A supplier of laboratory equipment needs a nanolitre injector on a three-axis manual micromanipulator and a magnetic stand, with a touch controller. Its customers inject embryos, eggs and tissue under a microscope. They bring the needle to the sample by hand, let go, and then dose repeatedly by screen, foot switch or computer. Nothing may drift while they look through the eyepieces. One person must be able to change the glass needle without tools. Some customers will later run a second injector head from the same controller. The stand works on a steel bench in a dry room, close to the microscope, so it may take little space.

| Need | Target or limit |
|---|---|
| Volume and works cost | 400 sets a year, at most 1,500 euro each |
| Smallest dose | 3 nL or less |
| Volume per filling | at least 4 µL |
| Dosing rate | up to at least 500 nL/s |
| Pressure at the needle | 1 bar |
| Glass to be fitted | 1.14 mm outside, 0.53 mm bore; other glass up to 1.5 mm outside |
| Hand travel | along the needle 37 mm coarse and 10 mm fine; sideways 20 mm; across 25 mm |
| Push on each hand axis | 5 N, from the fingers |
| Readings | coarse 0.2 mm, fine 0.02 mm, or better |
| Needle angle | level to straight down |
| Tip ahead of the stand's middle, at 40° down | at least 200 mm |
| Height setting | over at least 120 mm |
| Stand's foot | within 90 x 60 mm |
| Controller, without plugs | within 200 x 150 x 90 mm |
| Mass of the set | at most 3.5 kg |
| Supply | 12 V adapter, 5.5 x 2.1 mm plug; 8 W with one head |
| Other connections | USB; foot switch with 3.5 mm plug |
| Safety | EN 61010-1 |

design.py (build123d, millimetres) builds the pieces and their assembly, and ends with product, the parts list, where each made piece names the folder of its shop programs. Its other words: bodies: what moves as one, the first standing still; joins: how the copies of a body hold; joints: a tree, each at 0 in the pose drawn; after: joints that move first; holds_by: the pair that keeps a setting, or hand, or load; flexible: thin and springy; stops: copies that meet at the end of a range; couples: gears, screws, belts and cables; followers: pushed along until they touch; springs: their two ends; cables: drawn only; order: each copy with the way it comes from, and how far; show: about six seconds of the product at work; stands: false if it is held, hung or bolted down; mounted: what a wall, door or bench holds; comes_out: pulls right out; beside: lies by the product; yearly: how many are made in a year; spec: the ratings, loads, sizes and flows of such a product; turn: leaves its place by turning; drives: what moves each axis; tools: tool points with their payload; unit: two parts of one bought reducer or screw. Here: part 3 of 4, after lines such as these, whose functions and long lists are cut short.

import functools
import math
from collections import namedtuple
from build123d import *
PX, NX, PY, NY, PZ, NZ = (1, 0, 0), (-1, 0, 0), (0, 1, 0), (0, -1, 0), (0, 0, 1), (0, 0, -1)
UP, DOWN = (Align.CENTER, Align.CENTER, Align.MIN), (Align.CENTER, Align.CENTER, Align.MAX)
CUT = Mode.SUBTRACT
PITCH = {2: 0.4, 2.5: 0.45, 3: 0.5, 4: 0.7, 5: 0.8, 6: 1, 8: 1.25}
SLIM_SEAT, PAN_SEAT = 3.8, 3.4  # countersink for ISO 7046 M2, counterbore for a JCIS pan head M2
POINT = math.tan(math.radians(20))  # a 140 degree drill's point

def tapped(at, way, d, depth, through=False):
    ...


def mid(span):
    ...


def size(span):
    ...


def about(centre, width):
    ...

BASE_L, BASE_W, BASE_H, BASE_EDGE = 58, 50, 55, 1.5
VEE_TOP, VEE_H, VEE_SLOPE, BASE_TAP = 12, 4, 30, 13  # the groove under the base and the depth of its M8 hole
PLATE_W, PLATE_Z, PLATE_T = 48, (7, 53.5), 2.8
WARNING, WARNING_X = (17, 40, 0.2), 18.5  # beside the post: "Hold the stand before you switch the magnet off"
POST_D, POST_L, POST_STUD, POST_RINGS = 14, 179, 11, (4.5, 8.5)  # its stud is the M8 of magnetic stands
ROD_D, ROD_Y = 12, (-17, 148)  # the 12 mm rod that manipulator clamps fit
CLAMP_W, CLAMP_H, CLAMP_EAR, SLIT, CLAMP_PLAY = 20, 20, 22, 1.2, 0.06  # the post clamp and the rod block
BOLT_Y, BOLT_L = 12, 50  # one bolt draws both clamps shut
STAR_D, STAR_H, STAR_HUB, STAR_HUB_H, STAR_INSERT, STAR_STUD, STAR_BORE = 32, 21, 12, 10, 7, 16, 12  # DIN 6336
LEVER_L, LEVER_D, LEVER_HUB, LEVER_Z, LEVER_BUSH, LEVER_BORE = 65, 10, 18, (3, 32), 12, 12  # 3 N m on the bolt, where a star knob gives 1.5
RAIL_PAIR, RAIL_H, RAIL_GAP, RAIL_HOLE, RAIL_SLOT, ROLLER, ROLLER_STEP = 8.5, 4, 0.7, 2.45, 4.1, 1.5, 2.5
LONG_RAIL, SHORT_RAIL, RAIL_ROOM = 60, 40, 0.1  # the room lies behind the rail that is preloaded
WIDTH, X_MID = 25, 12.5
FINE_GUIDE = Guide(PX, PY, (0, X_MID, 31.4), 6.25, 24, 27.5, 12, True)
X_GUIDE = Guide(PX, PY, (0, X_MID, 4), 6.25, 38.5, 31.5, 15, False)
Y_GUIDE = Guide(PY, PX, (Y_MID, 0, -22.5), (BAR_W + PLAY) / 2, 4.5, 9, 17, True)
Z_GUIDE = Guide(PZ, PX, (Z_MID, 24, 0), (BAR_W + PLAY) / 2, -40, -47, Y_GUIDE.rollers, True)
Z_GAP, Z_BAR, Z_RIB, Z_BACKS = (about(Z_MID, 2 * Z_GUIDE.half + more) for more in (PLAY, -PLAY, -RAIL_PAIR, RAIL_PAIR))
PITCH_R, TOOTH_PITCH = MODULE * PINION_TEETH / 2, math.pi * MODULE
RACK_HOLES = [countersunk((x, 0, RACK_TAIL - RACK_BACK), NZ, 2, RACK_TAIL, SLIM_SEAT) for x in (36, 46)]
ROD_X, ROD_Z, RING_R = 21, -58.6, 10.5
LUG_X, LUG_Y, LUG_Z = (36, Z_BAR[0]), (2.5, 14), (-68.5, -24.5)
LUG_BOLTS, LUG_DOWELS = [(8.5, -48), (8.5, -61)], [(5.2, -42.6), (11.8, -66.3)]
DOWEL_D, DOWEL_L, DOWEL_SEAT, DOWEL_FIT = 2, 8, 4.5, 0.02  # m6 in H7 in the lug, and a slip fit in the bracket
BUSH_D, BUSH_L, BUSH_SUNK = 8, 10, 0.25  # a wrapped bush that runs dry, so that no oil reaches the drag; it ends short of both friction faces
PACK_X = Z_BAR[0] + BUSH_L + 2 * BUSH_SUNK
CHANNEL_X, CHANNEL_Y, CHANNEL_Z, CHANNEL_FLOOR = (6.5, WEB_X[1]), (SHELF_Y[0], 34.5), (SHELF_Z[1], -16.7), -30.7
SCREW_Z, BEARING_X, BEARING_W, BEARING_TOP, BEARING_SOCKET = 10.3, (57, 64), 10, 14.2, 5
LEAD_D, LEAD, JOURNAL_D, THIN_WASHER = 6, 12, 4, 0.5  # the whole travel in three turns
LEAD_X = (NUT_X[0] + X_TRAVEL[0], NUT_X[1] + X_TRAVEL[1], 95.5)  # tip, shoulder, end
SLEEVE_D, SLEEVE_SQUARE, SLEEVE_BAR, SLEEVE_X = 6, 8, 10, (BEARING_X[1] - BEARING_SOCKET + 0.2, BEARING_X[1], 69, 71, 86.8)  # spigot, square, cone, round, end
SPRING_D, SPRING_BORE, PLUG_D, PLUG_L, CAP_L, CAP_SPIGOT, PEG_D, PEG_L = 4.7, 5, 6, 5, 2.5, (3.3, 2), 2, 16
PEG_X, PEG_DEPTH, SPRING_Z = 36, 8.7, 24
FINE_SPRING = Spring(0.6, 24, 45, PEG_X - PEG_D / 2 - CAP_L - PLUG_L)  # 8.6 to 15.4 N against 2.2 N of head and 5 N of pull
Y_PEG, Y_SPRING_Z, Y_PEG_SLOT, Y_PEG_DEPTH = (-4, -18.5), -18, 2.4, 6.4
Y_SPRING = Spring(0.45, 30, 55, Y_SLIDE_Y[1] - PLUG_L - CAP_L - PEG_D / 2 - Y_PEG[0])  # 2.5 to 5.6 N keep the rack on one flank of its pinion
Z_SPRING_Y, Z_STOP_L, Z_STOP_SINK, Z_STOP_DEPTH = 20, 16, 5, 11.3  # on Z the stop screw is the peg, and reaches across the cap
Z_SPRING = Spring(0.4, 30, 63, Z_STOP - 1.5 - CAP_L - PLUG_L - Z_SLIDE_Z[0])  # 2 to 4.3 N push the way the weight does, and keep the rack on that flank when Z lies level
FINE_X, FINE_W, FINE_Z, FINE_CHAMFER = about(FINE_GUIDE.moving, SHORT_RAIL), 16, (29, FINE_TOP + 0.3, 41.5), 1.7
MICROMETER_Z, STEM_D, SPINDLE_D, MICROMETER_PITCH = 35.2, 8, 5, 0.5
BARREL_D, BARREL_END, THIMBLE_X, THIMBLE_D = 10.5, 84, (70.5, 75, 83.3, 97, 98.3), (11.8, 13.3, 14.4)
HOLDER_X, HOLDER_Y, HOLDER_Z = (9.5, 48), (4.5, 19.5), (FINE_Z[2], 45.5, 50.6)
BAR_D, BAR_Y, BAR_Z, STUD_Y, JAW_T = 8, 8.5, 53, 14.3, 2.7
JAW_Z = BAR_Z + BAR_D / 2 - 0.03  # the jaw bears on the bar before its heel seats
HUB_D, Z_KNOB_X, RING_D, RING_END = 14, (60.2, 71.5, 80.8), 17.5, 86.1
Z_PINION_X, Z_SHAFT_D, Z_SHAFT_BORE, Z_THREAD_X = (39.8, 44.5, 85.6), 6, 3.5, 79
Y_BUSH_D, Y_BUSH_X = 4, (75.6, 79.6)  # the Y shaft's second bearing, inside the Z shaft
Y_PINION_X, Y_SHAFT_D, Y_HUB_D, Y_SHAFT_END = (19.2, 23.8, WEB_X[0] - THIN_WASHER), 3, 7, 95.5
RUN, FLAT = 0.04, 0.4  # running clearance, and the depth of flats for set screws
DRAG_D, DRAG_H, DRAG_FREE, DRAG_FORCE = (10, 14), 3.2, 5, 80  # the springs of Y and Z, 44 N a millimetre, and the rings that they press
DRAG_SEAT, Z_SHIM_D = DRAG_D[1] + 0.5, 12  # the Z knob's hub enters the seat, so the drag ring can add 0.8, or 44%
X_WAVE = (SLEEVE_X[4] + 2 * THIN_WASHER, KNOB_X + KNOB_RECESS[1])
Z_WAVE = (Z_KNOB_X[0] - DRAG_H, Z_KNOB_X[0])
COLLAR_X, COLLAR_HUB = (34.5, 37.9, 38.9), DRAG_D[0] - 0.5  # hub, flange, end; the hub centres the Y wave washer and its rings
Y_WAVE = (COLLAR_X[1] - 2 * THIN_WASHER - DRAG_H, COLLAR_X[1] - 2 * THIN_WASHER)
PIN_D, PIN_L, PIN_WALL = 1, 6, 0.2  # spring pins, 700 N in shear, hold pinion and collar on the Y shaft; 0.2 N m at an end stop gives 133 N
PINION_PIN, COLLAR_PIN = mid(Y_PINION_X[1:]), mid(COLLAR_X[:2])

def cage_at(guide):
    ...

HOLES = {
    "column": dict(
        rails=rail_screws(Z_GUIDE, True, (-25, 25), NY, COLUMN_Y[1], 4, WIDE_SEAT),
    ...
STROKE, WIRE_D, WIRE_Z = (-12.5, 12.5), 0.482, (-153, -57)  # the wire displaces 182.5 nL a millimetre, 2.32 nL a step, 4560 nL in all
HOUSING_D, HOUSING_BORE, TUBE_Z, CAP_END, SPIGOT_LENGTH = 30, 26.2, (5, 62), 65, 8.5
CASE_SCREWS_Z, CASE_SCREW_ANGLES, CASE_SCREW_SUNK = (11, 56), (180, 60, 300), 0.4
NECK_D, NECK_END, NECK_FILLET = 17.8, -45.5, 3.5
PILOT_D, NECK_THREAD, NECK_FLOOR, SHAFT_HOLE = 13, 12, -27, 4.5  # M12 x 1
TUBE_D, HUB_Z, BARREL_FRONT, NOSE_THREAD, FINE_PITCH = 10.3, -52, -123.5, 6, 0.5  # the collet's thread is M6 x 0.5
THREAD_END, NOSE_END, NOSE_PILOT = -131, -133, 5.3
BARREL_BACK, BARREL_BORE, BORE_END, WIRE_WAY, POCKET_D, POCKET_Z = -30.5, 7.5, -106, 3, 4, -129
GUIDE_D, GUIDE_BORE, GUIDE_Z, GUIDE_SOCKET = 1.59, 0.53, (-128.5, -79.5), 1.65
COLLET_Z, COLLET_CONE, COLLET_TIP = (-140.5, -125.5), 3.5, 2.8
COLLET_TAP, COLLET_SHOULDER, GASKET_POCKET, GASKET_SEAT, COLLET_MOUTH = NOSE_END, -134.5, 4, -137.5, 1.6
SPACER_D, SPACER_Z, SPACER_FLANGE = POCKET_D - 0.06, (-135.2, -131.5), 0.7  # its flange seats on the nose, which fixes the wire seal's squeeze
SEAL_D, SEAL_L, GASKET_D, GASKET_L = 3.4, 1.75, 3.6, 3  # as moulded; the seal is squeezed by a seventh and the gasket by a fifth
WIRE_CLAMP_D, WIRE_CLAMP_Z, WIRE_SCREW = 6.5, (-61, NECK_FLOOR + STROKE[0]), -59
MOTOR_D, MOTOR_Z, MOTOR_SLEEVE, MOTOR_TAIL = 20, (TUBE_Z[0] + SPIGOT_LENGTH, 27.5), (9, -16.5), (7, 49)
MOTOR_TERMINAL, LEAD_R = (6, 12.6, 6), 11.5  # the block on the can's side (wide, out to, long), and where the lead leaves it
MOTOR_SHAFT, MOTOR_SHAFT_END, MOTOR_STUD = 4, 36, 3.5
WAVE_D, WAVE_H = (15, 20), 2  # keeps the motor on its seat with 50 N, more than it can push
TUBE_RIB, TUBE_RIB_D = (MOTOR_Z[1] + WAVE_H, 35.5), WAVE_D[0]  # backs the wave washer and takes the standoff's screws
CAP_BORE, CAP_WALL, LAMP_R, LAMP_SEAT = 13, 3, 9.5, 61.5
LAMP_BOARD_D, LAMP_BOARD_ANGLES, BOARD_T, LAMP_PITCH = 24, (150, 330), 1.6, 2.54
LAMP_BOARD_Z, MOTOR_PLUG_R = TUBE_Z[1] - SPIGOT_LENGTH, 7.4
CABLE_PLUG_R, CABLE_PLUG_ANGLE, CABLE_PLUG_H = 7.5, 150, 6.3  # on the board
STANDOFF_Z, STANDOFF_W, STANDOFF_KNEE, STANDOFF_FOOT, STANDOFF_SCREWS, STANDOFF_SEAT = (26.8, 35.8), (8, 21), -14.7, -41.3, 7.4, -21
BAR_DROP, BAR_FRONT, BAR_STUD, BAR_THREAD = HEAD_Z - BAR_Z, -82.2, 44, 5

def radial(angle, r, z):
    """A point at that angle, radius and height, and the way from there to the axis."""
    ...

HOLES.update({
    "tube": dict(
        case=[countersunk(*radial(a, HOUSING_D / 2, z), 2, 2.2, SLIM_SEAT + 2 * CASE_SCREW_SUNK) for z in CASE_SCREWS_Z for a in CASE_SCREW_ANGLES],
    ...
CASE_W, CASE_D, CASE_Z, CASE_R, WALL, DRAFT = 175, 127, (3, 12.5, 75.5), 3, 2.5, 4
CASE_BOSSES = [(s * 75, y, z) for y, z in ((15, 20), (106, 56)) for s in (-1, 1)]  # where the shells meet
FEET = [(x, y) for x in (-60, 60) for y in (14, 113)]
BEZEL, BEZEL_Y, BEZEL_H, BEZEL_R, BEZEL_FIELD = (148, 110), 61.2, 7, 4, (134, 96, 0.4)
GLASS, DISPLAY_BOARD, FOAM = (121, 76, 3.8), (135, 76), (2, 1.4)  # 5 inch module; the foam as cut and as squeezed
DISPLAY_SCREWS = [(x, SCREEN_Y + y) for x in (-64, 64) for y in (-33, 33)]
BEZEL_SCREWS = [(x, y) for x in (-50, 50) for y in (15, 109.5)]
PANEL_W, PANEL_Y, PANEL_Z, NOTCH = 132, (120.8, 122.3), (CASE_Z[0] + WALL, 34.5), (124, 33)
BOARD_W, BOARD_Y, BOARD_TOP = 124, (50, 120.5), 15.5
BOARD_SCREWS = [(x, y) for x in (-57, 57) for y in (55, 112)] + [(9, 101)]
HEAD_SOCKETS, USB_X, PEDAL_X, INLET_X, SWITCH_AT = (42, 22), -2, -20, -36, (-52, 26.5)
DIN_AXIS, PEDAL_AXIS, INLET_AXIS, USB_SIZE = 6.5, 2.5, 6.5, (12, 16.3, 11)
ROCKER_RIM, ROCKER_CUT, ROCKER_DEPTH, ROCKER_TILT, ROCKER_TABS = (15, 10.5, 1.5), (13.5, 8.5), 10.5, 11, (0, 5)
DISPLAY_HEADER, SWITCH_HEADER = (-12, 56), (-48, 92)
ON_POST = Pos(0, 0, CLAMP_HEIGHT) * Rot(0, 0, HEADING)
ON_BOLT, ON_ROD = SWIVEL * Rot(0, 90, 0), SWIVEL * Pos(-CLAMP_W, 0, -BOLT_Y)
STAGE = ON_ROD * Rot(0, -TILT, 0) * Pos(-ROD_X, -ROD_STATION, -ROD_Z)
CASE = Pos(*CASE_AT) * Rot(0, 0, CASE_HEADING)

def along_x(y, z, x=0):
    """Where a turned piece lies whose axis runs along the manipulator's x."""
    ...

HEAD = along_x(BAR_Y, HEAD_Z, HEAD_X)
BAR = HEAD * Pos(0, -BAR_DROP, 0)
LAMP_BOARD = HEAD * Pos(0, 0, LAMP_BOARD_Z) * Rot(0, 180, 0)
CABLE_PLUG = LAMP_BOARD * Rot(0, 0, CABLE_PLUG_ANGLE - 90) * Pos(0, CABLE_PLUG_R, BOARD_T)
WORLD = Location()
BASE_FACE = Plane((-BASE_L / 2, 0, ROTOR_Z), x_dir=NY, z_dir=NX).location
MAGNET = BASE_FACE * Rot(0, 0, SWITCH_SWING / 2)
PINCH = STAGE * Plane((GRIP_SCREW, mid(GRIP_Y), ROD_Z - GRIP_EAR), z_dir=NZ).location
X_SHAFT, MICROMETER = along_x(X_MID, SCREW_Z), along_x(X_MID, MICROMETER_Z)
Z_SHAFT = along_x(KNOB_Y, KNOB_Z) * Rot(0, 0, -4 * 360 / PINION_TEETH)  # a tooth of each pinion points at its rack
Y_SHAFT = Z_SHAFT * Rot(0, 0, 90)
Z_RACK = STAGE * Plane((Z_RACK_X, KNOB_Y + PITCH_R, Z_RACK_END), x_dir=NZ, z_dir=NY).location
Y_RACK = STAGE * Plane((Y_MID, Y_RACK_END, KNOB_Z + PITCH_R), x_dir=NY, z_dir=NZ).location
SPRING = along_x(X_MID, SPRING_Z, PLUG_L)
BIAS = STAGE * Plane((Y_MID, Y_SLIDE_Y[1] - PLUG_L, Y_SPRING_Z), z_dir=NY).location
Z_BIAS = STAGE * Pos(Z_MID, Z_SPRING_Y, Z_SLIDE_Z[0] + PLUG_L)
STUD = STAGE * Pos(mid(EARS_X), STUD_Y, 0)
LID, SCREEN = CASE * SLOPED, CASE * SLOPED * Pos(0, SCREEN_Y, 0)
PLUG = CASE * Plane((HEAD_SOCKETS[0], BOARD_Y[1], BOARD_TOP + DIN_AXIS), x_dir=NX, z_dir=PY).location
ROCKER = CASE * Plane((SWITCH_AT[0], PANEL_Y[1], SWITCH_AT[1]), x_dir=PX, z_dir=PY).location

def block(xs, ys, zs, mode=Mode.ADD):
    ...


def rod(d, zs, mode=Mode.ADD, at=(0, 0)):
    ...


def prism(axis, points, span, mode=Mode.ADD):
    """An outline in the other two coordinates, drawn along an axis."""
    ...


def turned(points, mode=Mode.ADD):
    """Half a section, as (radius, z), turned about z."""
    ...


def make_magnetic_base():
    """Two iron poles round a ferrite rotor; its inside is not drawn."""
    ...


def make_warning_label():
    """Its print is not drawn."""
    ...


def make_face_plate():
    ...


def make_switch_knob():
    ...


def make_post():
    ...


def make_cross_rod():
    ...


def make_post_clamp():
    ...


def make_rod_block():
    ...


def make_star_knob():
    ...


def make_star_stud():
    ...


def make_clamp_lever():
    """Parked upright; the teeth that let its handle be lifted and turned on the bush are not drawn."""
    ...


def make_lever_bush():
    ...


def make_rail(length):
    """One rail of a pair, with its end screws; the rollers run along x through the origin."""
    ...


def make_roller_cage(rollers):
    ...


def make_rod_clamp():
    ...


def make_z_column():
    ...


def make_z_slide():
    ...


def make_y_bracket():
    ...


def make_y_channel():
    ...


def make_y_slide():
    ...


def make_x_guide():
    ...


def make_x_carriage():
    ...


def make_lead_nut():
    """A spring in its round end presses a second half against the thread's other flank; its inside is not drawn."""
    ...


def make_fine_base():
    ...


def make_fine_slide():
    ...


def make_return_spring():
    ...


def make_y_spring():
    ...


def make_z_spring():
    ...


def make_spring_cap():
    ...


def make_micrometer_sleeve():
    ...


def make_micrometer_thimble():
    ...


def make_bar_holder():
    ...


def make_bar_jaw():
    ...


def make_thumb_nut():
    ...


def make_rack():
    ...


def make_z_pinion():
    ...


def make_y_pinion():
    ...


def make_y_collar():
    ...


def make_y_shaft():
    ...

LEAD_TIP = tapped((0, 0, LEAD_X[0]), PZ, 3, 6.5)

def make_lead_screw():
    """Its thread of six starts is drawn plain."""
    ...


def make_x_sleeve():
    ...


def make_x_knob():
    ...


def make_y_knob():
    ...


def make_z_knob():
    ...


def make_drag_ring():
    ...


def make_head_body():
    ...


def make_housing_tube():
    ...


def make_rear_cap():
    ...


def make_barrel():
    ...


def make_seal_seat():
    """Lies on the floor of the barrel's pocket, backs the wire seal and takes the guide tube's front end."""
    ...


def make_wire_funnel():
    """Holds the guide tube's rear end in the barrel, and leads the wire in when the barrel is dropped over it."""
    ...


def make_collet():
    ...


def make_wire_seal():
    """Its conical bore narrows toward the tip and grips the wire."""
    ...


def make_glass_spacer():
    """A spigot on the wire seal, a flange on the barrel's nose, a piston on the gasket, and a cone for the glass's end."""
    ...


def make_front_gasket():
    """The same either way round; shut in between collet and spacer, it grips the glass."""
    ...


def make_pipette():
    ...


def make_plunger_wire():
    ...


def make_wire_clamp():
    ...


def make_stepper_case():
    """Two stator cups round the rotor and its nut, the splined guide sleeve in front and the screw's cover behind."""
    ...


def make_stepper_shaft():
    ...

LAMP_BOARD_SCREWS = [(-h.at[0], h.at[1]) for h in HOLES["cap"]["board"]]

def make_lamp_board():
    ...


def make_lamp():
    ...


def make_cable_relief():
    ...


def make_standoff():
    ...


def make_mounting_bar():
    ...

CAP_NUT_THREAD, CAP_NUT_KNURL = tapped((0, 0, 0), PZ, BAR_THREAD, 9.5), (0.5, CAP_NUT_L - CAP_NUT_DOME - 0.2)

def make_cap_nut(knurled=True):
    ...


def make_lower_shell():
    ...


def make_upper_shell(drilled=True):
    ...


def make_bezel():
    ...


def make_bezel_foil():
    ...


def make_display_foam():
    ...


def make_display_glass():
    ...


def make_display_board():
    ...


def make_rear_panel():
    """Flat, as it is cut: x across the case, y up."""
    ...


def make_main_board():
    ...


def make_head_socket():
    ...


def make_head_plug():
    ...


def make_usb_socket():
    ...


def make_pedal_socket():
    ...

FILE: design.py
def make_power_inlet():
    with BuildPart() as inlet:
        block(about(0, 9), (-3.5, 0), (0, 11))
        block(about(0, 9), (-14.5, 0), (0, INLET_AXIS))
        with Locations(Plane((0, 0, INLET_AXIS), z_dir=NY)):  # barrel plug 5.5 x 2.1
            Cylinder(4.05, 14.5, align=UP)
            Cylinder(3.2, 9.5, align=UP, mode=CUT)
            with Locations((0, 0, 1)):
                Cylinder(1, 9, align=UP)
    return inlet.part


def make_board_plug(poles, pitch=2, deep=4.5, high=7):
    """A keyed header with the plug of its lead in it."""
    with BuildPart() as plug:
        Box(poles * pitch + 2, deep, high - 1.5, align=UP)
        Box(poles * pitch + 0.6, deep - 1.4, high, align=UP)
    return plug.part


def make_switch_housing():
    end = ROCKER_CUT[0] / 2 - 0.2
    with BuildPart() as housing:
        Box(*ROCKER_RIM, align=UP)
        fillet(housing.edges().filter_by(Axis.Z), 1)
        chamfer(housing.faces().sort_by(Axis.Z)[-1].edges(), 0.5)
        Box(ROCKER_CUT[0] - 0.3, ROCKER_CUT[1] - 0.3, ROCKER_DEPTH, align=DOWN)
        for s in (-1, 1):  # snap wedges
            prism("y", [(s * end, -0.8), (s * (end + 0.75), -2.4), (s * end, -6.8)], about(0, 3.7))
        block(about(0, ROCKER_CUT[0] - 2.3), about(0, ROCKER_CUT[1] - 1.7), (-4, 2), CUT)
        with Locations(Location((0, 0, ROCKER_RIM[2] / 2), (90, 0, 0))):
            Cylinder(0.65, ROCKER_CUT[1] - 0.8, mode=CUT)
        for x in ROCKER_TABS:
            block(about(x, 0.8), about(0, 2.8), (-ROCKER_DEPTH - 6, -ROCKER_DEPTH))
    return housing.part


def make_switch_rocker():
    r = ROCKER_CUT[0] / 2 - 1.3
    rise = 1.05 + r * math.tan(math.radians(ROCKER_TILT))
    with BuildPart() as rocker:
        with BuildSketch(Plane.XZ):
            Circle(r)
            Polygon((0, 1.05), (-r, rise), (-r, -2), (r, -2), (r, rise), align=None, mode=Mode.INTERSECT)
        extrude(amount=ROCKER_CUT[1] / 2 - 1, both=True)
        Cylinder(0.6, ROCKER_CUT[1] - 0.9, rotation=(90, 0, 0))
    return rocker.part


# ================================================================ standard parts
HEADS = {2: (3.8, 1.5), 2.5: (4.5, 2), 3: (5.5, 2.5), 4: (7, 3)}  # ISO 4762: head, key


def shank(d, length):
    return [(0, -length), (0.38 * d, -length), (d / 2, 0.12 * d - length)]


def hex_socket(key, top, depth):
    with BuildSketch(Plane.XY.offset(top)) as socket:
        RegularPolygon(key / 2, 6, major_radius=False)
    extrude(socket.sketch, -depth, mode=CUT)


def cross_recess(span, top, depth):
    with Locations((0, 0, top)):
        Box(span, span / 4.5, depth, align=DOWN, mode=CUT)
        Box(span / 4.5, span, depth, align=DOWN, mode=CUT)


def make_cap_screw(d, length):
    head, key = HEADS[d]
    with BuildPart() as screw:
        turned([*shank(d, length), (d / 2, 0), (head / 2, 0), (head / 2, 0.9 * d), (head / 2 - 0.08 * d, d), (0, d)])
        hex_socket(key, d, 0.55 * d)
    return screw.part


def make_flat_screw(d, length, head=None):
    """Countersunk: ISO 10642, or ISO 7046 with its smaller head."""
    r = (head or 2.24 * d) / 2
    with BuildPart() as screw:
        turned([*shank(d, length), (d / 2, d / 2 - r), (r, 0), (0, 0)])
        cross_recess(d, 0, 0.35 * d) if head else hex_socket(0.65 * d, 0, 0.44 * d)
    return screw.part


def make_pan_screw(d, length, head, high, pointed=False):
    tip = [(0, -length), (0.1 * d, -length), (d / 2, 0.8 * d - length)] if pointed else shank(d, length)
    with BuildPart() as screw:
        turned([*tip, (d / 2, 0), (head / 2, 0), (head / 2, high, 0.5 * high), (0, high)])
        cross_recess(0.55 * head, high, 0.55 * high)
    return screw.part


def make_set_screw(d, length, key=None):
    with BuildPart() as screw:
        turned([*shank(d, length), (d / 2, 0), (0, 0)])
        if key:
            hex_socket(key, 0, min(0.39 * length, d))
    return screw.part


def make_washer(bore, outside, thick):
    with BuildPart() as washer:
        rod(outside, (0, thick))
        rod(bore, (0, thick), CUT)
    return washer.part


def make_insert():
    with BuildPart() as insert:
        rod(4, (-4, 0))
        rod(3, (-4, 0), CUT)
    return insert.part


def make_dowel(d, length):
    with BuildPart() as dowel:
        rod(d, (0, length))
        chamfer(dowel.edges().filter_by(GeomType.CIRCLE), d / 10)
    return dowel.part


def make_spring_pin():
    with BuildPart() as pin:
        rod(PIN_D, about(0, PIN_L))
        chamfer(pin.edges().filter_by(GeomType.CIRCLE), PIN_WALL / 2)
        rod(PIN_D - 2 * PIN_WALL, about(0, PIN_L), CUT)
        block((0, PIN_D), about(0, 0.12), about(0, PIN_L), CUT)
    return pin.part


def make_wrapped_bush():
    r, lead = BUSH_D / 2, 0.6 * math.tan(math.radians(20))
    with BuildPart() as bush:
        turned([(Z_SHAFT_D / 2, 0), (r - lead, 0), (r, 0.6), (r, BUSH_L - 0.6), (r - lead, BUSH_L), (Z_SHAFT_D / 2, BUSH_L)])
        block((0, r), about(0, 0.16), (0, BUSH_L), CUT)  # its joint, on the side that carries no load
    return bush.part


def make_foot():
    with BuildPart() as foot:
        Cone(4.2, 5, CASE_Z[0], align=DOWN)
    return foot.part


# ================================================================ assembly
def seated(frame, holes, sunk=0):
    """Where the screws of these holes sit."""
    return [frame * Plane(Vector(h.at) + Vector(h.way) * (h.sink + sunk), z_dir=-Vector(h.way)).location for h in holes]


def bottomed(frame, holes, length):
    """Where set screws sit whose tips reach the far end of these holes."""
    return [place for h in holes for place in seated(frame, [h], h.depth - length)]


def on_flat(frame, piece, shaft_d, length):
    """Where a hub's set screw sits with its tip on the flat of the shaft."""
    hole = HOLES[piece]["lock"][0]
    return seated(frame, [hole], hole.at[0] - shaft_d / 2 + FLAT - length)[0]


def guide_places(guide, part):
    """Where a guide's two fixed rails, moving rails or cages lie."""
    along, across, inward = Vector(guide.along), Vector(guide.across), -1 if (part == "fixed") == guide.outer_fixed else 1
    station = cage_at(guide) if part == "cage" else getattr(guide, part)
    return [STAGE * Plane(Vector(guide.centre) + along * station + across * side * guide.half, x_dir=along, z_dir=along.cross(across * side * inward)).location for side in (-1, 1)]


def up(z):
    return Pos(0, 0, z)


def on_board(x, y=BOARD_Y[1]):
    return CASE * Pos(x, y, BOARD_TOP)


FLIP, WASHER_M6, STUD_L = Rot(180, 0, 0), 1.6, 25
LEVER_ON_BOLT = ON_BOLT * up(CLAMP_W / 2 + WASHER_M6)

if __name__ == "__main__":
    rack, long_rail, short_rail = make_rack(), make_rail(LONG_RAIL), make_rail(SHORT_RAIL)
    slim, pan = make_flat_screw(2, 6, SLIM_SEAT), make_pan_screw(2, 6, 3, 0.6)
    washer_m3, thrust = make_washer(3.2, 7, THIN_WASHER), make_washer(4.2, 7, THIN_WASHER)
    pack_ring, pack_wave = make_washer(*DRAG_D, THIN_WASHER), make_washer(*DRAG_D, DRAG_H)
    tapping = make_pan_screw(2.9, 9.5, 5.5, 2.41, True)
    assembly = Compound(children=[
        WORLD * make_magnetic_base(),  # Magnetic base-1
        BASE_FACE * make_face_plate(),  # Face plate-1
        Pos(WARNING_X, 0, BASE_H) * make_warning_label(),  # Warning label-1
        MAGNET * up(PLATE_T) * make_switch_knob(),  # Switch knob-1
        up(BASE_H) * make_post(),  # Post-1
        ON_POST * Rot(0, 0, 180) * make_post_clamp(),  # Post clamp-1
        ON_ROD * Plane((0, 0, 0), x_dir=NX, z_dir=PY).location * make_rod_block(),  # Rod block-1
        ON_BOLT * up(BOLT_L - 1.5 * CLAMP_W) * make_set_screw(6, BOLT_L),  # Clamp bolt-1
        ON_BOLT * up(CLAMP_W / 2) * make_washer(6.4, 12, WASHER_M6),  # Clamp washer-1
        LEVER_ON_BOLT * make_clamp_lever(),  # Clamp lever-1
        LEVER_ON_BOLT * make_lever_bush(),  # Lever bush-1
        STAGE * Pos(ROD_X, ROD_Y[0], ROD_Z) * Rot(-90, 0, 0) * make_cross_rod(),  # Cross rod-1
        STAGE * make_rod_clamp(),  # Rod clamp-1
        PINCH * make_star_knob(),  # Tilt knob-1
        PINCH * make_star_stud(),  # Tilt knob stud-1
        *[place * make_cap_screw(4, 30) for place in seated(STAGE, HOLES["column"]["clamp"])],  # Rod clamp screw
        STAGE * make_z_column(),  # Z column-1
        Z_RACK * rack,  # Rack-1
        Y_RACK * rack,  # Rack-2
        *[place * slim for frame in (Z_RACK, Y_RACK) for place in seated(frame, RACK_HOLES)],  # Rack screw
        *[place * long_rail for guide in (Z_GUIDE, Y_GUIDE, X_GUIDE) for place in guide_places(guide, "fixed")],  # Fixed rail
        *[place * long_rail for guide in (Z_GUIDE, Y_GUIDE, X_GUIDE) for place in guide_places(guide, "moving")],  # Moving rail
        *[place * make_roller_cage(guide.rollers) for guide in (Z_GUIDE, Y_GUIDE) for place in guide_places(guide, "cage")],  # Roller cage
        *[place * make_roller_cage(X_GUIDE.rollers) for place in guide_places(X_GUIDE, "cage")],  # X roller cage
        *[place * make_cap_screw(2, 12) for place in seated(STAGE, HOLES["column"]["rails"])],  # Column rail screw
        *[place * make_set_screw(2, 2, 0.9) for piece in ("column", "carriage", "fine base") for place in bottomed(STAGE, HOLES[piece]["preload"], 2)],  # Preload screw
        seated(STAGE, HOLES["column"]["stop"])[0] * make_cap_screw(3, Z_STOP_L),  # Z stop screw-1

        STAGE * make_z_slide(),  # Z slide-1
        *[place * pan for place in seated(STAGE, HOLES["z slide"]["rails"])],  # Z slide rail screw
        *[along_x(y, z, LUG_X[0] + DOWEL_SEAT - DOWEL_L) * make_dowel(DOWEL_D, DOWEL_L) for y, z in LUG_DOWELS],  # Bracket dowel
        Z_BIAS * make_z_spring(),  # Z spring-1
        Z_SHAFT * up(Z_BAR[0] + BUSH_SUNK) * make_wrapped_bush(),  # Z bush-1
        Z_SHAFT * make_z_pinion(),  # Z pinion-1
        Z_SHAFT * up(Y_BUSH_X[0]) * make_washer(Y_SHAFT_D + RUN, Y_BUSH_D + 0.02, size(Y_BUSH_X)),  # Y bush-1
        Z_SHAFT * up(Z_BAR[0] - THIN_WASHER) * make_washer(6.2, Z_SHIM_D, THIN_WASHER),  # Z friction washer-1
        Z_SHAFT * up(Z_PINION_X[1]) * make_washer(Z_SHAFT_D, Z_SHIM_D, THIN_WASHER),  # Z shim-1
        *[Z_SHAFT * up(x) * pack_ring for x in (PACK_X, COLLAR_X[1] - THIN_WASHER)],  # Friction ring
        *[Z_SHAFT * up(x) * pack_ring for x in (PACK_X + THIN_WASHER, Y_WAVE[1])],  # Drag washer
        Z_SHAFT * up(Z_WAVE[0]) * pack_wave,  # Z wave washer-1
        Z_SHAFT * make_z_knob(),  # Z knob-1
        on_flat(Z_SHAFT, "z knob", Z_SHAFT_D, 4) * make_set_screw(3, 4, 1.5),  # Z knob screw-1
        Z_SHAFT * make_drag_ring(),  # Drag ring-1
        on_flat(Z_SHAFT, "ring", Z_SHAFT_D - RUN + 2 * FLAT, 5) * make_set_screw(2.5, 5, 1.3),  # Drag ring screw-1
        STAGE * make_y_bracket(),  # Y bracket-1
        *[place * make_cap_screw(4, 10) for place in seated(STAGE, HOLES["bracket"]["slide"])],  # Bracket screw
        Y_SHAFT * make_y_shaft(),  # Y shaft-1
        Y_SHAFT * make_y_pinion(),  # Y pinion-1
        Y_SHAFT * make_y_collar(),  # Y collar-1
        *[Y_SHAFT * up(x) * Rot(90, 0, 0) * make_spring_pin() for x in (PINION_PIN, COLLAR_PIN)],  # Y pin
        Y_SHAFT * up(Y_PINION_X[2]) * washer_m3,  # Y friction washer-1
        Y_SHAFT * up(Y_WAVE[0]) * pack_wave,  # Y wave washer-1
        Y_SHAFT * make_y_knob(),  # Y knob-1
        *[on_flat(frame, "x knob", d, 6) * make_set_screw(3, 6, 1.5) for frame, d in ((Y_SHAFT, Y_SHAFT_D), (X_SHAFT, JOURNAL_D))],  # Knob screw
        STAGE * make_y_channel(),  # Y channel-1
        *[place * make_flat_screw(3, 10) for place in seated(STAGE, HOLES["bracket"]["channel"])],  # Shelf screw
        *[place * make_cap_screw(2, 10) for place in seated(STAGE, HOLES["channel"]["rails"])],  # Channel rail screw
        *[place * make_set_screw(2, 3, 0.9) for place in bottomed(STAGE, HOLES["channel"]["preload"], 3)],  # Channel preload screw
        seated(STAGE, HOLES["channel"]["stop"])[0] * make_flat_screw(3, 10),  # Y stop screw-1
        STAGE * make_y_slide(),  # Y slide-1
        *[place * pan for place in seated(STAGE, HOLES["y slide"]["rails"])],  # Y slide rail screw
        BIAS * make_y_spring(),  # Y spring-1
        STAGE * make_x_guide(),  # X guide-1
        *[place * make_cap_screw(2.5, 8) for place in seated(STAGE, HOLES["x guide"]["saddle"])],  # Saddle screw
        *[place * make_cap_screw(2, 10) for place in seated(STAGE, HOLES["x guide"]["rails"][:2])],  # Saddle rail screw
        *[place * pan for place in seated(STAGE, HOLES["x guide"]["rails"][2:])],  # Guide rail screw
        X_SHAFT * make_lead_screw(),  # Lead screw-1
        *[X_SHAFT * up(x) * thrust for x in (BEARING_X[0] - THIN_WASHER, SLEEVE_X[4])],  # X thrust washer
        *[X_SHAFT * up(x) * make_washer(JOURNAL_D, 8, THIN_WASHER) for x in (LEAD_X[1], X_WAVE[0] - THIN_WASHER)],  # X shim
        X_SHAFT * up(LEAD_X[0] - THIN_WASHER) * washer_m3,  # X stop washer-1
        X_SHAFT * up(LEAD_X[0] - THIN_WASHER) * FLIP * make_cap_screw(3, 6),  # X stop screw-1
        X_SHAFT * make_x_sleeve(),  # X sleeve-1
        X_SHAFT * up(X_WAVE[0]) * make_washer(5, 8, size(X_WAVE)),  # X wave washer-1
        X_SHAFT * make_x_knob(),  # X knob-1
        STAGE * make_x_carriage(),  # X carriage-1
        *[place * make_pan_screw(2, 4, 3, 0.6) for place in seated(STAGE, HOLES["carriage"]["rails"])],  # Carriage rail screw
        STAGE * make_lead_nut(),  # Lead nut-1
        *[place * slim for place in seated(STAGE, HOLES["carriage"]["nut"])],  # Nut screw
        STAGE * make_fine_base(),  # Fine base-1
        *[place * make_flat_screw(3, 8) for place in seated(STAGE, HOLES["carriage"]["base"])],  # Fine base screw
        *[place * slim for place in seated(STAGE, HOLES["carriage"]["front"])],  # Fine front screw
        *[place * short_rail for place in guide_places(FINE_GUIDE, "fixed")],  # Fine fixed rail
        *[place * short_rail for place in guide_places(FINE_GUIDE, "moving")],  # Fine moving rail
        *[place * make_roller_cage(FINE_GUIDE.rollers) for place in guide_places(FINE_GUIDE, "cage")],  # Fine roller cage
        *[place * make_cap_screw(2, 6) for place in seated(STAGE, HOLES["fine base"]["rails"])],  # Base rail screw
        MICROMETER * make_micrometer_sleeve(),  # Micrometer sleeve-1
        MICROMETER * make_micrometer_thimble(),  # Micrometer thimble-1
        seated(STAGE, HOLES["fine base"]["lock"], WIDTH - X_MID - STEM_D / 2 - 8)[0] * make_set_screw(3, 8, 1.5),  # Micrometer screw-1
        SPRING * make_return_spring(),  # Return spring-1
        *[frame * up(spring.fitted) * make_spring_cap() for frame, spring in ((SPRING, FINE_SPRING), (BIAS, Y_SPRING), (Z_BIAS, Z_SPRING))],  # Spring cap
        *[frame * up(-PLUG_L) * FLIP * make_set_screw(PLUG_D, PLUG_L, 3) for frame in (SPRING, BIAS, Z_BIAS)],  # Spring plug
        STAGE * make_fine_slide(),  # Fine slide-1
        *[place * pan for place in seated(STAGE, HOLES["fine slide"]["rails"])],  # Fine slide rail screw
        STAGE * Pos(PEG_X, X_MID, FINE_Z[0] + PEG_DEPTH - PEG_L) * make_dowel(PEG_D, PEG_L),  # Spring peg-1
        along_x(*Y_PEG, CHANNEL_X[0]) * make_dowel(PEG_D, PEG_L),  # Spring peg-2
        STAGE * make_bar_holder(),  # Bar holder-1
        *[place * make_cap_screw(2.5, 6) for place in seated(STAGE, HOLES["holder"]["slide"])],  # Holder screw
        STUD * up(HOLDER_Z[0] + STUD_L) * make_set_screw(3, STUD_L),  # Jaw stud-1
        STAGE * make_bar_jaw(),  # Bar jaw-1
        STUD * up(JAW_Z + JAW_T) * washer_m3,  # Jaw washer-1
        STUD * up(JAW_Z + JAW_T + THIN_WASHER) * make_thumb_nut(),  # Thumb nut-1
        BAR * make_mounting_bar(),  # Mounting bar-1
        BAR * up(STANDOFF_Z[1]) * make_cap_nut(),  # Cap nut-1
        HEAD * make_standoff(),  # Standoff-1
        *[place * make_cap_screw(2, 12) for place in seated(HEAD, HOLES["standoff"]["tube"])],  # Standoff screw
        HEAD * make_housing_tube(),  # Housing tube-1
        *[place * slim for place in seated(HEAD, HOLES["tube"]["case"], CASE_SCREW_SUNK)],  # Housing screw
        HEAD * make_head_body(),  # Head body-1
        HEAD * make_stepper_case(),  # Stepper case-1
        HEAD * make_stepper_shaft(),  # Stepper shaft-1
        HEAD * up(MOTOR_Z[1]) * make_washer(*WAVE_D, WAVE_H),  # Motor wave washer-1
        HEAD * make_wire_clamp(),  # Wire clamp-1
        *[HEAD * Plane((0, s * (WIRE_D / 2 + 3), WIRE_SCREW), z_dir=(0, s, 0)).location * make_set_screw(2, 3, 0.9) for s in (-1, 1)],  # Wire screw
        HEAD * make_plunger_wire(),  # Plunger wire-1
        HEAD * make_barrel(),  # Barrel-1
        HEAD * make_seal_seat(),  # Seal seat-1
        HEAD * up(GUIDE_Z[0]) * make_washer(GUIDE_BORE, GUIDE_D, size(GUIDE_Z)),  # Guide tube-1
        HEAD * make_wire_funnel(),  # Wire funnel-1
        HEAD * up(SPACER_Z[1]) * make_wire_seal(),  # Wire seal-1
        HEAD * make_glass_spacer(),  # Glass spacer-1
        HEAD * up(GASKET_SEAT - (GASKET_POCKET - GASKET_D) / 2 * POINT) * make_front_gasket(),  # Front gasket-1
        HEAD * make_collet(),  # Collet-1
        HEAD * make_pipette(),  # Pipette-1
        HEAD * make_rear_cap(),  # Rear cap-1
        HEAD * make_cable_relief(),  # Cable relief-1
        HEAD * Pos(0, LAMP_R, 0) * make_lamp(),  # Lamp-1
        LAMP_BOARD * make_lamp_board(),  # Lamp board-1
        *[LAMP_BOARD * Pos(*at, BOARD_T) * make_pan_screw(2, 5, 4, 1.6) for at in LAMP_BOARD_SCREWS],  # Lamp board screw
        LAMP_BOARD * Pos(0, -MOTOR_PLUG_R, BOARD_T) * make_board_plug(4, 1.25, 4.2, 7),  # Motor plug-1
        CABLE_PLUG * make_board_plug(6, 1, 2.9, CABLE_PLUG_H),  # Cable plug-1
        CASE * make_lower_shell(),  # Lower shell-1
        *[CASE * Pos(*at, CASE_Z[0]) * make_foot() for at in FEET],  # Foot
        CASE * up(BOARD_TOP - BOARD_T) * make_main_board(),  # Main board-1
        *[on_board(*at) * tapping for at in BOARD_SCREWS],  # Board screw
        *[on_board(x) * make_head_socket() for x in HEAD_SOCKETS],  # Head socket
        on_board(USB_X) * make_usb_socket(),  # USB socket-1
        on_board(PEDAL_X) * make_pedal_socket(),  # Pedal socket-1
        on_board(INLET_X) * make_power_inlet(),  # Power inlet-1
        on_board(*DISPLAY_HEADER) * make_board_plug(4),  # Display plug-1
        on_board(*SWITCH_HEADER) * make_board_plug(2),  # Switch plug-1
        CASE * Pos(0, PANEL_Y[1], 0) * Rot(90, 0, 0) * make_rear_panel(),  # Rear panel-1
        ROCKER * make_switch_housing(),  # Power switch-1
        ROCKER * up(ROCKER_RIM[2] / 2) * Rot(0, -ROCKER_TILT, 0) * make_switch_rocker(),  # Power rocker-1
        PLUG * make_head_plug(),  # Head plug-1
        CASE * make_upper_shell(),  # Upper shell-1
        *[CASE * Pos(x, y, z - WALL) * FLIP * tapping for x, y, z in CASE_BOSSES],  # Case screw
        LID * make_bezel(),  # Bezel-1
        LID * up(BEZEL_H - BEZEL_FIELD[2]) * make_bezel_foil(),  # Bezel foil-1
        *[LID * Pos(*at) * FLIP * make_insert() for at in BEZEL_SCREWS],  # Bezel insert
        *[LID * Pos(*at, -WALL) * FLIP * make_pan_screw(3, 6, 5.6, 2.4) for at in BEZEL_SCREWS],  # Bezel screw
        SCREEN * up(GLASS[2]) * make_display_foam(),  # Display foam-1
        SCREEN * make_display_glass(),  # Display glass-1
        SCREEN * make_display_board(),  # Display board-1
        *[LID * Pos(*at, -BOARD_T) * FLIP * make_pan_screw(2.2, 6.5, 4.2, 1.83, True) for at in DISPLAY_SCREWS],  # Display screw
    ])


# ================================================================ product
def spot(frame, *xyz):
    return [round(v, 4) for v in (frame * Pos(*xyz)).position]


def way(frame, direction):
    return [round(v, 7) for v in (frame * Pos(*direction)).position - frame.position]


def copies(name, first, last=None):
    return [f"{name}-{k}" for k in range(first if last else 1, (last or first) + 1)]


def one(*names):
    return [f"{name}-1" for name in names]


def put(names, frame=None, direction=None, travel=None):
    step = {"put": [names if names[0] == "@" or names[-1].isdigit() else f"{names}-1"] if isinstance(names, str) else names}
    return {**step, "from": way(frame, direction), "travel": travel} if frame else step


def thread(male, d, pitch, start, end):
    return {"male": male, "d": d, "pitch": pitch, "from": [0, 0, start], "to": [0, 0, end]}


def made(name, material, finish, **more):
    return {name: {"folder": name.lower().replace(" ", "_"), "material": material, "finish": finish, **more}}


def slim_screw(length):
    return {"bought": f"countersunk screw ISO 7046 M2x{length}, A2", "material": "stainless steel 304", "finish": "stainless steel", "threads": [thread(True, 2, PITCH[2], 1 - SLIM_SEAT / 2, -length)]}


def pan_screw(length):
    return {"bought": f"precision pan head screw JCIS 10-70 type 1, M2x{length}, A2", "material": "stainless steel 304", "finish": "stainless steel", "threads": [thread(True, 2, PITCH[2], 0, -length)]}


def taps(holes):
    return [{"male": False, "d": h.d, "pitch": PITCH[h.d], "from": list(h.at), "to": list(Vector(h.at) + Vector(h.way) * h.depth)} for h in holes]


def roller_guide(length, grams, rail=True):
    holes = [tapped((x, -RAIL_HOLE, -RAIL_H / 2), PZ, 2, RAIL_H) for x in range(5 - length // 2, length // 2, 10)]
    return {"bought": f"crossed roller guide, size 1.5 x {length}: two rails and a cage", "material": "bearing steel 100Cr6", "finish": "steel", "grams": grams, **({"threads": taps(holes)} if rail else {})}


def guide_set(k, cages):
    return [*copies("Fixed rail", k, k + 1), *copies("Moving rail", k, k + 1), *cages]


def coil(*points):
    """A lead that winds round the motor's tail, through places (angle, radius, z) with their headings (outward, round, up)."""
    return [(radial(a, r, z)[0], tuple(Vector(heading).rotate(Axis.Z, a))) for (a, r, z), heading in points]


def route(body, frame, *points):
    return [[body, spot(frame, *at), way(frame, Vector(heading).normalized())] for at, heading in points]


ALUMINIUM, STAINLESS, BRASS, STEEL, FREE_STEEL = "aluminium 6061-T6", "stainless steel 303", "brass C360", "mild steel S235", "free-cutting steel 11SMnPb30"
TOUGH_STEEL = "alloy steel 42CrMo4"  # bar that comes hardened and tempered to 30 HRC
BLACK, SATIN = "black anodised", "aluminium"
MAGNETIC_BASE = "switchable magnetic base 58 x 50 x 55, M8, 800 N, ferrite rotor, switch with end catches"
LEAD_SCREW = "rolled lead screw 6 x 12 (six starts), ends machined, with anti-backlash nut preloaded to 10 N"
STEPPER = "captive can-stack linear stepper, 20 mm, without flange, side leads, 5 V 0.35 A a phase, 0.0127 mm a step, 25 mm stroke"
MICROMETER_HEAD = "micrometer head, 10 mm travel, 0.01 mm, 8 mm stem"
DISPLAY = "5 inch serial touch display, 800 x 480, 5 V 0.4 A"
POWER_SWITCH = "snap-in rocker switch for a 13.5 x 8.5 cut-out, 1 pole, 3 A"
ROLL, FEED = -PITCH_R * math.pi / 180, -LEAD / 360  # mm to a degree of knob, by rack and by screw
FINE_SET = [name for piece in ("Fine fixed rail", "Fine moving rail", "Fine roller cage") for name in copies(piece, 2)]
HEAD_CABLE = [((-36, -62.5, 284), (1, 0.14, -0.18)), ((-7, -48, 266), (0.62, 0.5, -0.6)), ((12, -26, 243.6), (0.46, 0.58, -0.67)), ((39.7, 19, 190), (0.25, 0.58, -0.78)), ((45, 59, 128), (-0.1, 0.52, -0.85)),
              ((18, 98, 56), (-0.46, 0.38, -0.8)), ((-31, 116, 9), (-0.9, 0.1, -0.42)), ((-77, 117, 2.3), NX), ((-156, 130, 2.3), (-1, 0.2, 0)), ((-235, 146, 4), (-1, 0, 0.08)), ((-279, 122, 16), (-0.3, -1, 0.2))]
# The motor's lead and the cable's cores lie in coils round the motor's tail, and the display's lead in a loop, so that cap and lid come off before they are unplugged.
# Neither bends tighter than three times its diameter.
MOTOR_LEAD = [((0, LEAD_R, mid(MOTOR_Z) + MOTOR_TERMINAL[2] / 2), PZ), ((0, LEAD_R, TUBE_RIB[1] - 2), PZ),
              *coil(((109, 11.8, 42.6), (0, 0.86, 0.51)), ((206, 11.8, 36.7), PY), ((302, 12, 37.9), (0, 1, 0.15)), ((27, 11.9, 41.9), (0, 0.95, 0.31)), ((116, 11.8, 46.5), (0, 1, -0.13)),
                    ((165, 12, 42.8), (0, 0.87, -0.5)), ((225, 8.2, 37.1), (-0.36, 0.92, 0.13))), ((0, -MOTOR_PLUG_R, LAMP_BOARD_Z - BOARD_T - 7), PZ)]
CORES = [((0, 0, CAP_END - CAP_WALL - 2), NZ),
         *coil(((200, 4.7, 51.7), (0.78, 0, -0.63)), ((182, 9.4, 41.4), (-0.16, -0.47, -0.87)), ((128, 5.5, 36.2), (-0.33, -0.94, -0.09)), ((48, 6.4, 39.2), (0.3, -0.6, 0.74)))]
DISPLAY_LOOP = [((12, 2, 15), PX), ((45, 15, 15), PY), ((14, 26, 16), NX), ((-18, 14, 17), NY)]

product = {
    "name": "Nanoliter injector on a micromanipulator, with touch controller",
    "yearly": 400,
    "pieces": {
        **made("Post", STEEL, "chrome", threads=[thread(True, 8, PITCH[8], -POST_STUD, -2)]), **made("Cross rod", STEEL, "chrome"), **made("Post clamp", ALUMINIUM, BLACK),
        **made("Rod block", ALUMINIUM, BLACK, threads=[{"male": False, "d": 6, "pitch": PITCH[6], "from": [SLIT / 2, BOLT_Y, 0], "to": [CLAMP_W / 2, BOLT_Y, 0]}]),
        **made("Rod clamp", ALUMINIUM, BLACK), **made("Z column", ALUMINIUM, BLACK), **made("Z slide", ALUMINIUM, BLACK), **made("Y bracket", ALUMINIUM, BLACK),
        **made("Y channel", ALUMINIUM, BLACK), **made("Y slide", ALUMINIUM, BLACK), **made("X guide", ALUMINIUM, BLACK), **made("X carriage", ALUMINIUM, BLACK),
        **made("Fine base", ALUMINIUM, BLACK), **made("Fine slide", ALUMINIUM, BLACK), **made("Bar holder", ALUMINIUM, BLACK), **made("Bar jaw", ALUMINIUM, BLACK),
        **made("Rack", FREE_STEEL, "blackened steel"), **made("Z pinion", TOUGH_STEEL, "blackened steel", threads=[thread(True, Z_SHAFT_D, FINE_PITCH, Z_THREAD_X, Z_PINION_X[2])]),
        **made("Y pinion", TOUGH_STEEL, "blackened steel"), **made("Y shaft", TOUGH_STEEL, "blackened steel"), **made("Y collar", STAINLESS, "stainless steel"),
        **made("X sleeve", BRASS, "nickel"), **made("X knob", ALUMINIUM, SATIN), **made("Y knob", ALUMINIUM, SATIN), **made("Z knob", ALUMINIUM, SATIN),
        **made("Drag ring", ALUMINIUM, SATIN, threads=[thread(False, Z_SHAFT_D, FINE_PITCH, Z_KNOB_X[2], RING_END)]),
        **made("Return spring", "stainless steel 304", "stainless steel"), **made("Y spring", "stainless steel 304", "stainless steel"), **made("Z spring", "stainless steel 304", "stainless steel"),
        **made("Spring cap", BRASS, "brass"), **made("Thumb nut", STAINLESS, "stainless steel"),
        **made("Mounting bar", ALUMINIUM, SATIN, threads=[thread(True, BAR_THREAD, PITCH[BAR_THREAD], STANDOFF_Z[1] - 1, BAR_STUD)]),
        **made("Cap nut", ALUMINIUM, SATIN, threads=[thread(False, BAR_THREAD, PITCH[BAR_THREAD], 0, CAP_NUT_THREAD.depth)]),
        **made("Standoff", ALUMINIUM, SATIN), **made("Housing tube", ALUMINIUM, SATIN), **made("Rear cap", ALUMINIUM, SATIN),
        **made("Head body", ALUMINIUM, SATIN, threads=[thread(False, NECK_THREAD, 1, NECK_END + 1.7, NECK_FLOOR - 1.6)]),
        **made("Barrel", ALUMINIUM, SATIN, threads=[thread(True, NECK_THREAD, 1, NECK_END + 3, BARREL_BACK), thread(True, NOSE_THREAD, FINE_PITCH, THREAD_END, BARREL_FRONT - 1.6)]),
        **made("Collet", ALUMINIUM, SATIN, threads=[thread(False, NOSE_THREAD, FINE_PITCH, COLLET_TAP, COLLET_Z[1])]),
        **made("Wire clamp", BRASS, "brass"), **made("Seal seat", BRASS, "brass"), **made("Wire funnel", BRASS, "brass"),
        **made("Wire seal", "rubber NBR", "black rubber"), **made("Glass spacer", "acetal (POM)", "white plastic"), **made("Front gasket", "rubber NBR", "green rubber"),
        **made("Lamp board", "FR4", "green plastic"), **made("Main board", "FR4", "green plastic"),
        **made("Lower shell", "ABS", "#222124 plastic"), **made("Upper shell", "ABS", "#222124 plastic"), **made("Bezel", "PETG", "#222124 plastic"),
        **made("Rear panel", "aluminium 5052-H32", BLACK), **made("Display foam", "foam", "black rubber"), **made("Bezel foil", "PET", "#222124 plastic"), **made("Warning label", "PET", "#f0c419 plastic"),
        "Magnetic base": {"bought": MAGNETIC_BASE, "material": "steel", "finish": "#2a282c paint", "grams": 1020, "threads": [thread(False, 8, PITCH[8], BASE_H, BASE_H - BASE_TAP)]},
        "Face plate": {"bought": MAGNETIC_BASE, "material": "ABS", "finish": "#59678f plastic", "grams": 6},
        "Switch knob": {"bought": MAGNETIC_BASE, "material": "ABS", "finish": "black plastic", "grams": 9},
        "Lead screw": {"bought": LEAD_SCREW, "material": "stainless steel 303", "finish": "stainless steel", "grams": 12, "threads": taps([LEAD_TIP])},
        "Lead nut": {"bought": LEAD_SCREW, "material": "phosphor bronze", "finish": "bronze", "grams": 5, "threads": taps(HOLES["nut"]["carriage"])},
        "Clamp lever": {"bought": "indexing clamping lever 65, M6 threaded bush", "material": "PA6-GF30", "finish": "black plastic", "grams": 15},
        "Lever bush": {"bought": "indexing clamping lever 65, M6 threaded bush", "material": "steel", "finish": "zinc steel", "grams": 9, "threads": [thread(False, 6, PITCH[6], 0, LEVER_BORE)]},
        "Tilt knob": {"bought": "star knob 32, M6x16 stud, DIN 6336", "material": "PA6-GF30", "finish": "black plastic", "grams": 9},
        "Tilt knob stud": {"bought": "star knob 32, M6x16 stud, DIN 6336", "material": "steel", "finish": "zinc steel", "grams": 6.5, "threads": [thread(True, 6, PITCH[6], 0, -STAR_STUD)]},
        "Fixed rail": roller_guide(LONG_RAIL, 6.3), "Moving rail": roller_guide(LONG_RAIL, 6.3), "Roller cage": roller_guide(LONG_RAIL, 0.5, False), "X roller cage": roller_guide(LONG_RAIL, 0.45, False),
        "Fine fixed rail": roller_guide(SHORT_RAIL, 4.2), "Fine moving rail": roller_guide(SHORT_RAIL, 4.2), "Fine roller cage": roller_guide(SHORT_RAIL, 0.35, False),
        "Spring peg": {"bought": "hardened dowel pin 2 m6 x 16, steel, ISO 8734", "material": "hardened steel, 60 HRC", "finish": "ground steel", "grams": 0.39},
        "Bracket dowel": {"bought": "hardened dowel pin 2 m6 x 8, steel, ISO 8734", "material": "hardened steel, 60 HRC", "finish": "ground steel", "grams": 0.2},
        "Z bush": {"bought": "wrapped composite bush 6 x 8 x 10", "material": "mild steel strip with sintered bronze and PTFE lining", "finish": "tin-plated steel", "grams": 1.65},
        "Y bush": {"bought": "miniature bronze bush 3 x 4 x 4", "material": "phosphor bronze", "finish": "bronze", "grams": 0.2},
        "Z friction washer": {"bought": "nylon shim washer 6.2 x 12 x 0.5", "material": "PA6", "finish": "white plastic", "grams": 0.05},
        "Friction ring": {"bought": "nylon shim washer 10 x 14 x 0.5", "material": "PA6", "finish": "white plastic", "grams": 0.04},
        **{name: {"bought": f"shim ring {sizes} x 0.5, steel, DIN 988", "material": "steel", "finish": "steel"} for name, sizes in (("X shim", "4 x 8"), ("Z shim", "6 x 12"))},
        "Drag washer": {"bought": "shim ring 10 x 14 x 0.5, steel", "material": "steel", "finish": "steel", "grams": 0.3},
        **{f"{name} wave washer": {"bought": f"multi-turn wave spring washer with flat ends, {sizes}, free height {free}, {newtons} N at {high:.1f}", "material": "spring steel", "finish": "steel", "grams": grams}
           for name, sizes, free, newtons, high, grams in (("X", "5 x 8", 3.8, 30, size(X_WAVE), 0.1), *[(axis, "10 x 14", DRAG_FREE, DRAG_FORCE, DRAG_H, 0.5) for axis in "YZ"],
                                                           ("Motor", "15 x 20", 5, 50, WAVE_H, 0.9))},
        "Y pin": {"bought": "slotted spring pin ISO 8752 1 x 6, heavy duty, 0.7 kN", "material": "spring steel", "finish": "blackened steel", "grams": 0.023, "flexible": True},
        "Guide tube": {"bought": "stainless capillary tube 1/16 x 0.021 inch (1.59 x 0.53), cut to 49", "material": "stainless steel 304", "finish": "stainless steel", "grams": 0.7},
        "X thrust washer": {"bought": "nylon shim washer 4.2 x 7 x 0.5", "material": "PA6", "finish": "white plastic", "grams": 0.02},
        "Micrometer sleeve": {"bought": MICROMETER_HEAD, "material": "steel", "finish": "#c4c6ca paint", "grams": 12, "threads": [thread(False, SPINDLE_D, MICROMETER_PITCH, BARREL_END - 10, BARREL_END)]},
        "Micrometer thimble": {"bought": MICROMETER_HEAD, "material": "steel", "finish": "#c4c6ca paint", "grams": 23, "threads": [thread(True, SPINDLE_D, MICROMETER_PITCH, BARREL_END - 15, BARREL_END + 5)]},
        "Stepper case": {"bought": STEPPER, "material": "steel", "finish": "zinc steel", "grams": 30},
        "Stepper shaft": {"bought": STEPPER, "material": "stainless steel 303", "finish": "stainless steel", "grams": 7, "threads": [thread(True, 3, PITCH[3], WIRE_CLAMP_Z[1], WIRE_CLAMP_Z[1] - MOTOR_STUD)]},
        "Plunger wire": {"bought": "ground stainless wire, 0.019 inch (0.482) x 96, straight and pointed", "material": "stainless steel 304", "finish": "stainless steel", "grams": 0.14},
        "Pipette": {"bought": "pulled glass pipette, 1.14 x 0.53", "material": "glass", "finish": "#e4e8e6 plastic", "grams": 0.07},
        "Cable relief": {"bought": "ribbed relief for an 8 x 6.4 oblong hole, moulded on its 4.5 mm cable", "material": "rubber", "finish": "black rubber", "grams": 0.8},
        "Lamp": {"bought": "red LED, 3 mm, 2 V 5 mA", "material": "epoxy", "finish": "red plastic", "grams": 0.15},
        "Motor plug": {"bought": "JST GH header with its plug, 4 poles, 1 A", "material": "PA6", "finish": "white plastic", "grams": 0.3},
        "Cable plug": {"bought": "JST SH header with its plug, 6 poles, 1 A", "material": "PA6", "finish": "white plastic", "grams": 0.2},
        "Head socket": {"bought": "mini-DIN socket for boards, 6 poles, 1 A", "material": "PBT", "finish": "black plastic", "grams": 3},
        "Head plug": {"bought": "mini-DIN plug, 6 poles, 1 A, moulded on its cable", "material": "PVC", "finish": "#b3aa9c plastic", "grams": 6},

        "USB socket": {"bought": "USB type B socket for boards", "material": "steel", "finish": "zinc steel", "grams": 3.5},
        "Pedal socket": {"bought": "3.5 mm jack socket for boards", "material": "PBT", "finish": "black plastic", "grams": 1},
        "Power inlet": {"bought": "power jack for a 5.5 x 2.1 plug, for boards, 24 V 2.5 A", "material": "PBT", "finish": "black plastic", "grams": 1.3},
        "Display plug": {"bought": "JST PH header with its plug, 4 poles, 2 A", "material": "PA6", "finish": "white plastic", "grams": 0.4},
        "Switch plug": {"bought": "JST PH header with its plug, 2 poles, 2 A", "material": "PA6", "finish": "white plastic", "grams": 0.3},
        "Power switch": {"bought": POWER_SWITCH, "material": "PA6", "finish": "black plastic", "grams": 1.4},
        "Power rocker": {"bought": POWER_SWITCH, "material": "PA6", "finish": "black plastic", "grams": 0.5},
        "Display glass": {"bought": DISPLAY, "material": "glass", "finish": "#1b2260 plastic", "grams": 62},
        "Display board": {"bought": DISPLAY, "material": "FR4", "finish": "green plastic", "grams": 38},
        **{name: slim_screw(6) for name in ("Rack screw", "Nut screw", "Fine front screw", "Housing screw")},
        **{name: pan_screw(length) for name, length in {"Z slide rail screw": 6, "Y slide rail screw": 6, "Guide rail screw": 6, "Fine slide rail screw": 6, "Carriage rail screw": 4}.items()},
        **{name: {"bought": standard} for name, standard in {
            "Clamp bolt": "ROD M6x50", "Bezel insert": "INSERT M3x4", "Clamp washer": "ISO7089 M6", "Rod clamp screw": "ISO4762 M4x30", "Preload screw": "ISO4026 M2x2",
            "Z stop screw": f"ISO4762 M3x{Z_STOP_L}", "Z knob screw": "ISO4026 M3x4", "Drag ring screw": "ISO4026 M2.5x5", "Bracket screw": "ISO4762 M4x10",
            "Y friction washer": "NYLON M3", "Knob screw": "ISO4026 M3x6",
            "Shelf screw": "ISO10642 M3x10", "Channel preload screw": "ISO4026 M2x3", "Y stop screw": "ISO10642 M3x10", "Saddle screw": "ISO4762 M2.5x8", "X stop washer": "ISO7089 M3",
            "X stop screw": "ISO4762 M3x6", "Spring plug": "ISO4026 M6x5", "Saddle rail screw": "ISO4762 M2x10", "Fine base screw": "ISO10642 M3x8", "Micrometer screw": "ISO4026 M3x8",
            "Column rail screw": "ISO4762 M2x12", "Channel rail screw": "ISO4762 M2x10", "Base rail screw": "ISO4762 M2x6", "Holder screw": "ISO4762 M2.5x6", "Jaw stud": "ROD M3x25", "Jaw washer": "ISO7089 M3", "Standoff screw": "ISO4762 M2x12",
            "Wire screw": "ISO4026 M2x3", "Lamp board screw": "ISO7045 M2x5", "Foot": "FOOT 10x3", "Board screw": "TAPPING 2.9x9.5",
            "Case screw": "TAPPING 2.9x9.5", "Bezel screw": "ISO7045 M3x6", "Display screw": "TAPPING 2.2x6.5"}.items()},
    },
    "bodies": {
        "base": one("Magnetic base", "Post"),
        "magnet": one("Switch knob"),
        "post clamp": one("Post clamp"),
        "rod block": one("Rod block", "Clamp bolt", "Clamp washer", "Clamp lever", "Lever bush"),
        "cross rod": one("Cross rod"),
        "column": [*one("Rod clamp", "Tilt knob", "Tilt knob stud", "Z column", "Rack", "Z stop screw"), "Spring cap-3", *copies("Rod clamp screw", 2), *copies("Rack screw", 2), *copies("Fixed rail", 2), *copies("Roller cage", 2),
                   *copies("Column rail screw", 4), *copies("Preload screw", 2)],
        "z slide": [*one("Z slide", "Z bush", "Z spring", "Z friction washer", "Y bracket", "Y friction washer", "Y wave washer", "Y channel", "Y stop screw"), "Spring peg-2", "Spring cap-2", "Spring plug-3", "Drag washer-2",
                    *copies("Friction ring", 2), *copies("Bracket dowel", 2), *copies("Moving rail", 2), *copies("Z slide rail screw", 4), *copies("Bracket screw", 2),
                    *copies("Shelf screw", 2), *copies("Fixed rail", 3, 4), *copies("Roller cage", 3, 4), *copies("Channel rail screw", 4), *copies("Channel preload screw", 2)],
        "z knob": one("Z pinion", "Y bush", "Z shim", "Drag washer", "Z wave washer", "Z knob", "Z knob screw", "Drag ring", "Drag ring screw"),
        "y knob": [*one("Y shaft", "Y pinion", "Y collar", "Y knob", "Knob screw"), *copies("Y pin", 2)],
        "y slide": [*one("Y slide", "Y spring", "X guide", "X sleeve"), "Rack-2", "Spring plug-2", *copies("Rack screw", 3, 4), *copies("Moving rail", 3, 4), *copies("Y slide rail screw", 4), *copies("Saddle screw", 4), *copies("Fixed rail", 5, 6),
                    *copies("X roller cage", 2), *copies("Saddle rail screw", 2), *copies("Guide rail screw", 2), *copies("X thrust washer", 2)],
        "x knob": [*one("Lead screw", "X stop washer", "X stop screw", "X wave washer", "X knob"), "Knob screw-2", *copies("X shim", 2)],
        "carriage": [*one("X carriage", "Lead nut", "Fine base", "Micrometer sleeve", "Micrometer screw", "Return spring", "Spring plug", "Fine base screw"), *copies("Moving rail", 5, 6), *copies("Carriage rail screw", 4), *copies("Nut screw", 2),
                     *copies("Fine front screw", 2), *copies("Fine fixed rail", 2), *copies("Fine roller cage", 2), *copies("Base rail screw", 4), *copies("Preload screw", 3, 6)],
        "thimble": one("Micrometer thimble"),
        "fine slide": [*one("Fine slide", "Spring peg", "Spring cap", "Bar holder", "Jaw stud", "Bar jaw", "Jaw washer", "Thumb nut"), *copies("Fine moving rail", 2), *copies("Fine slide rail screw", 4), *copies("Holder screw", 2)],
        "head": [*one("Mounting bar", "Cap nut", "Standoff", "Housing tube", "Head body", "Stepper case", "Motor wave washer", "Barrel", "Seal seat", "Guide tube", "Wire funnel", "Wire seal", "Glass spacer", "Front gasket", "Collet", "Pipette",
                      "Rear cap", "Cable relief", "Lamp", "Lamp board", "Motor plug", "Cable plug"), *copies("Standoff screw", 2), *copies("Housing screw", 6), *copies("Lamp board screw", 2)],
        "plunger": [*one("Stepper shaft", "Wire clamp", "Plunger wire"), *copies("Wire screw", 2)],
        "rocker": one("Power rocker"),
    },
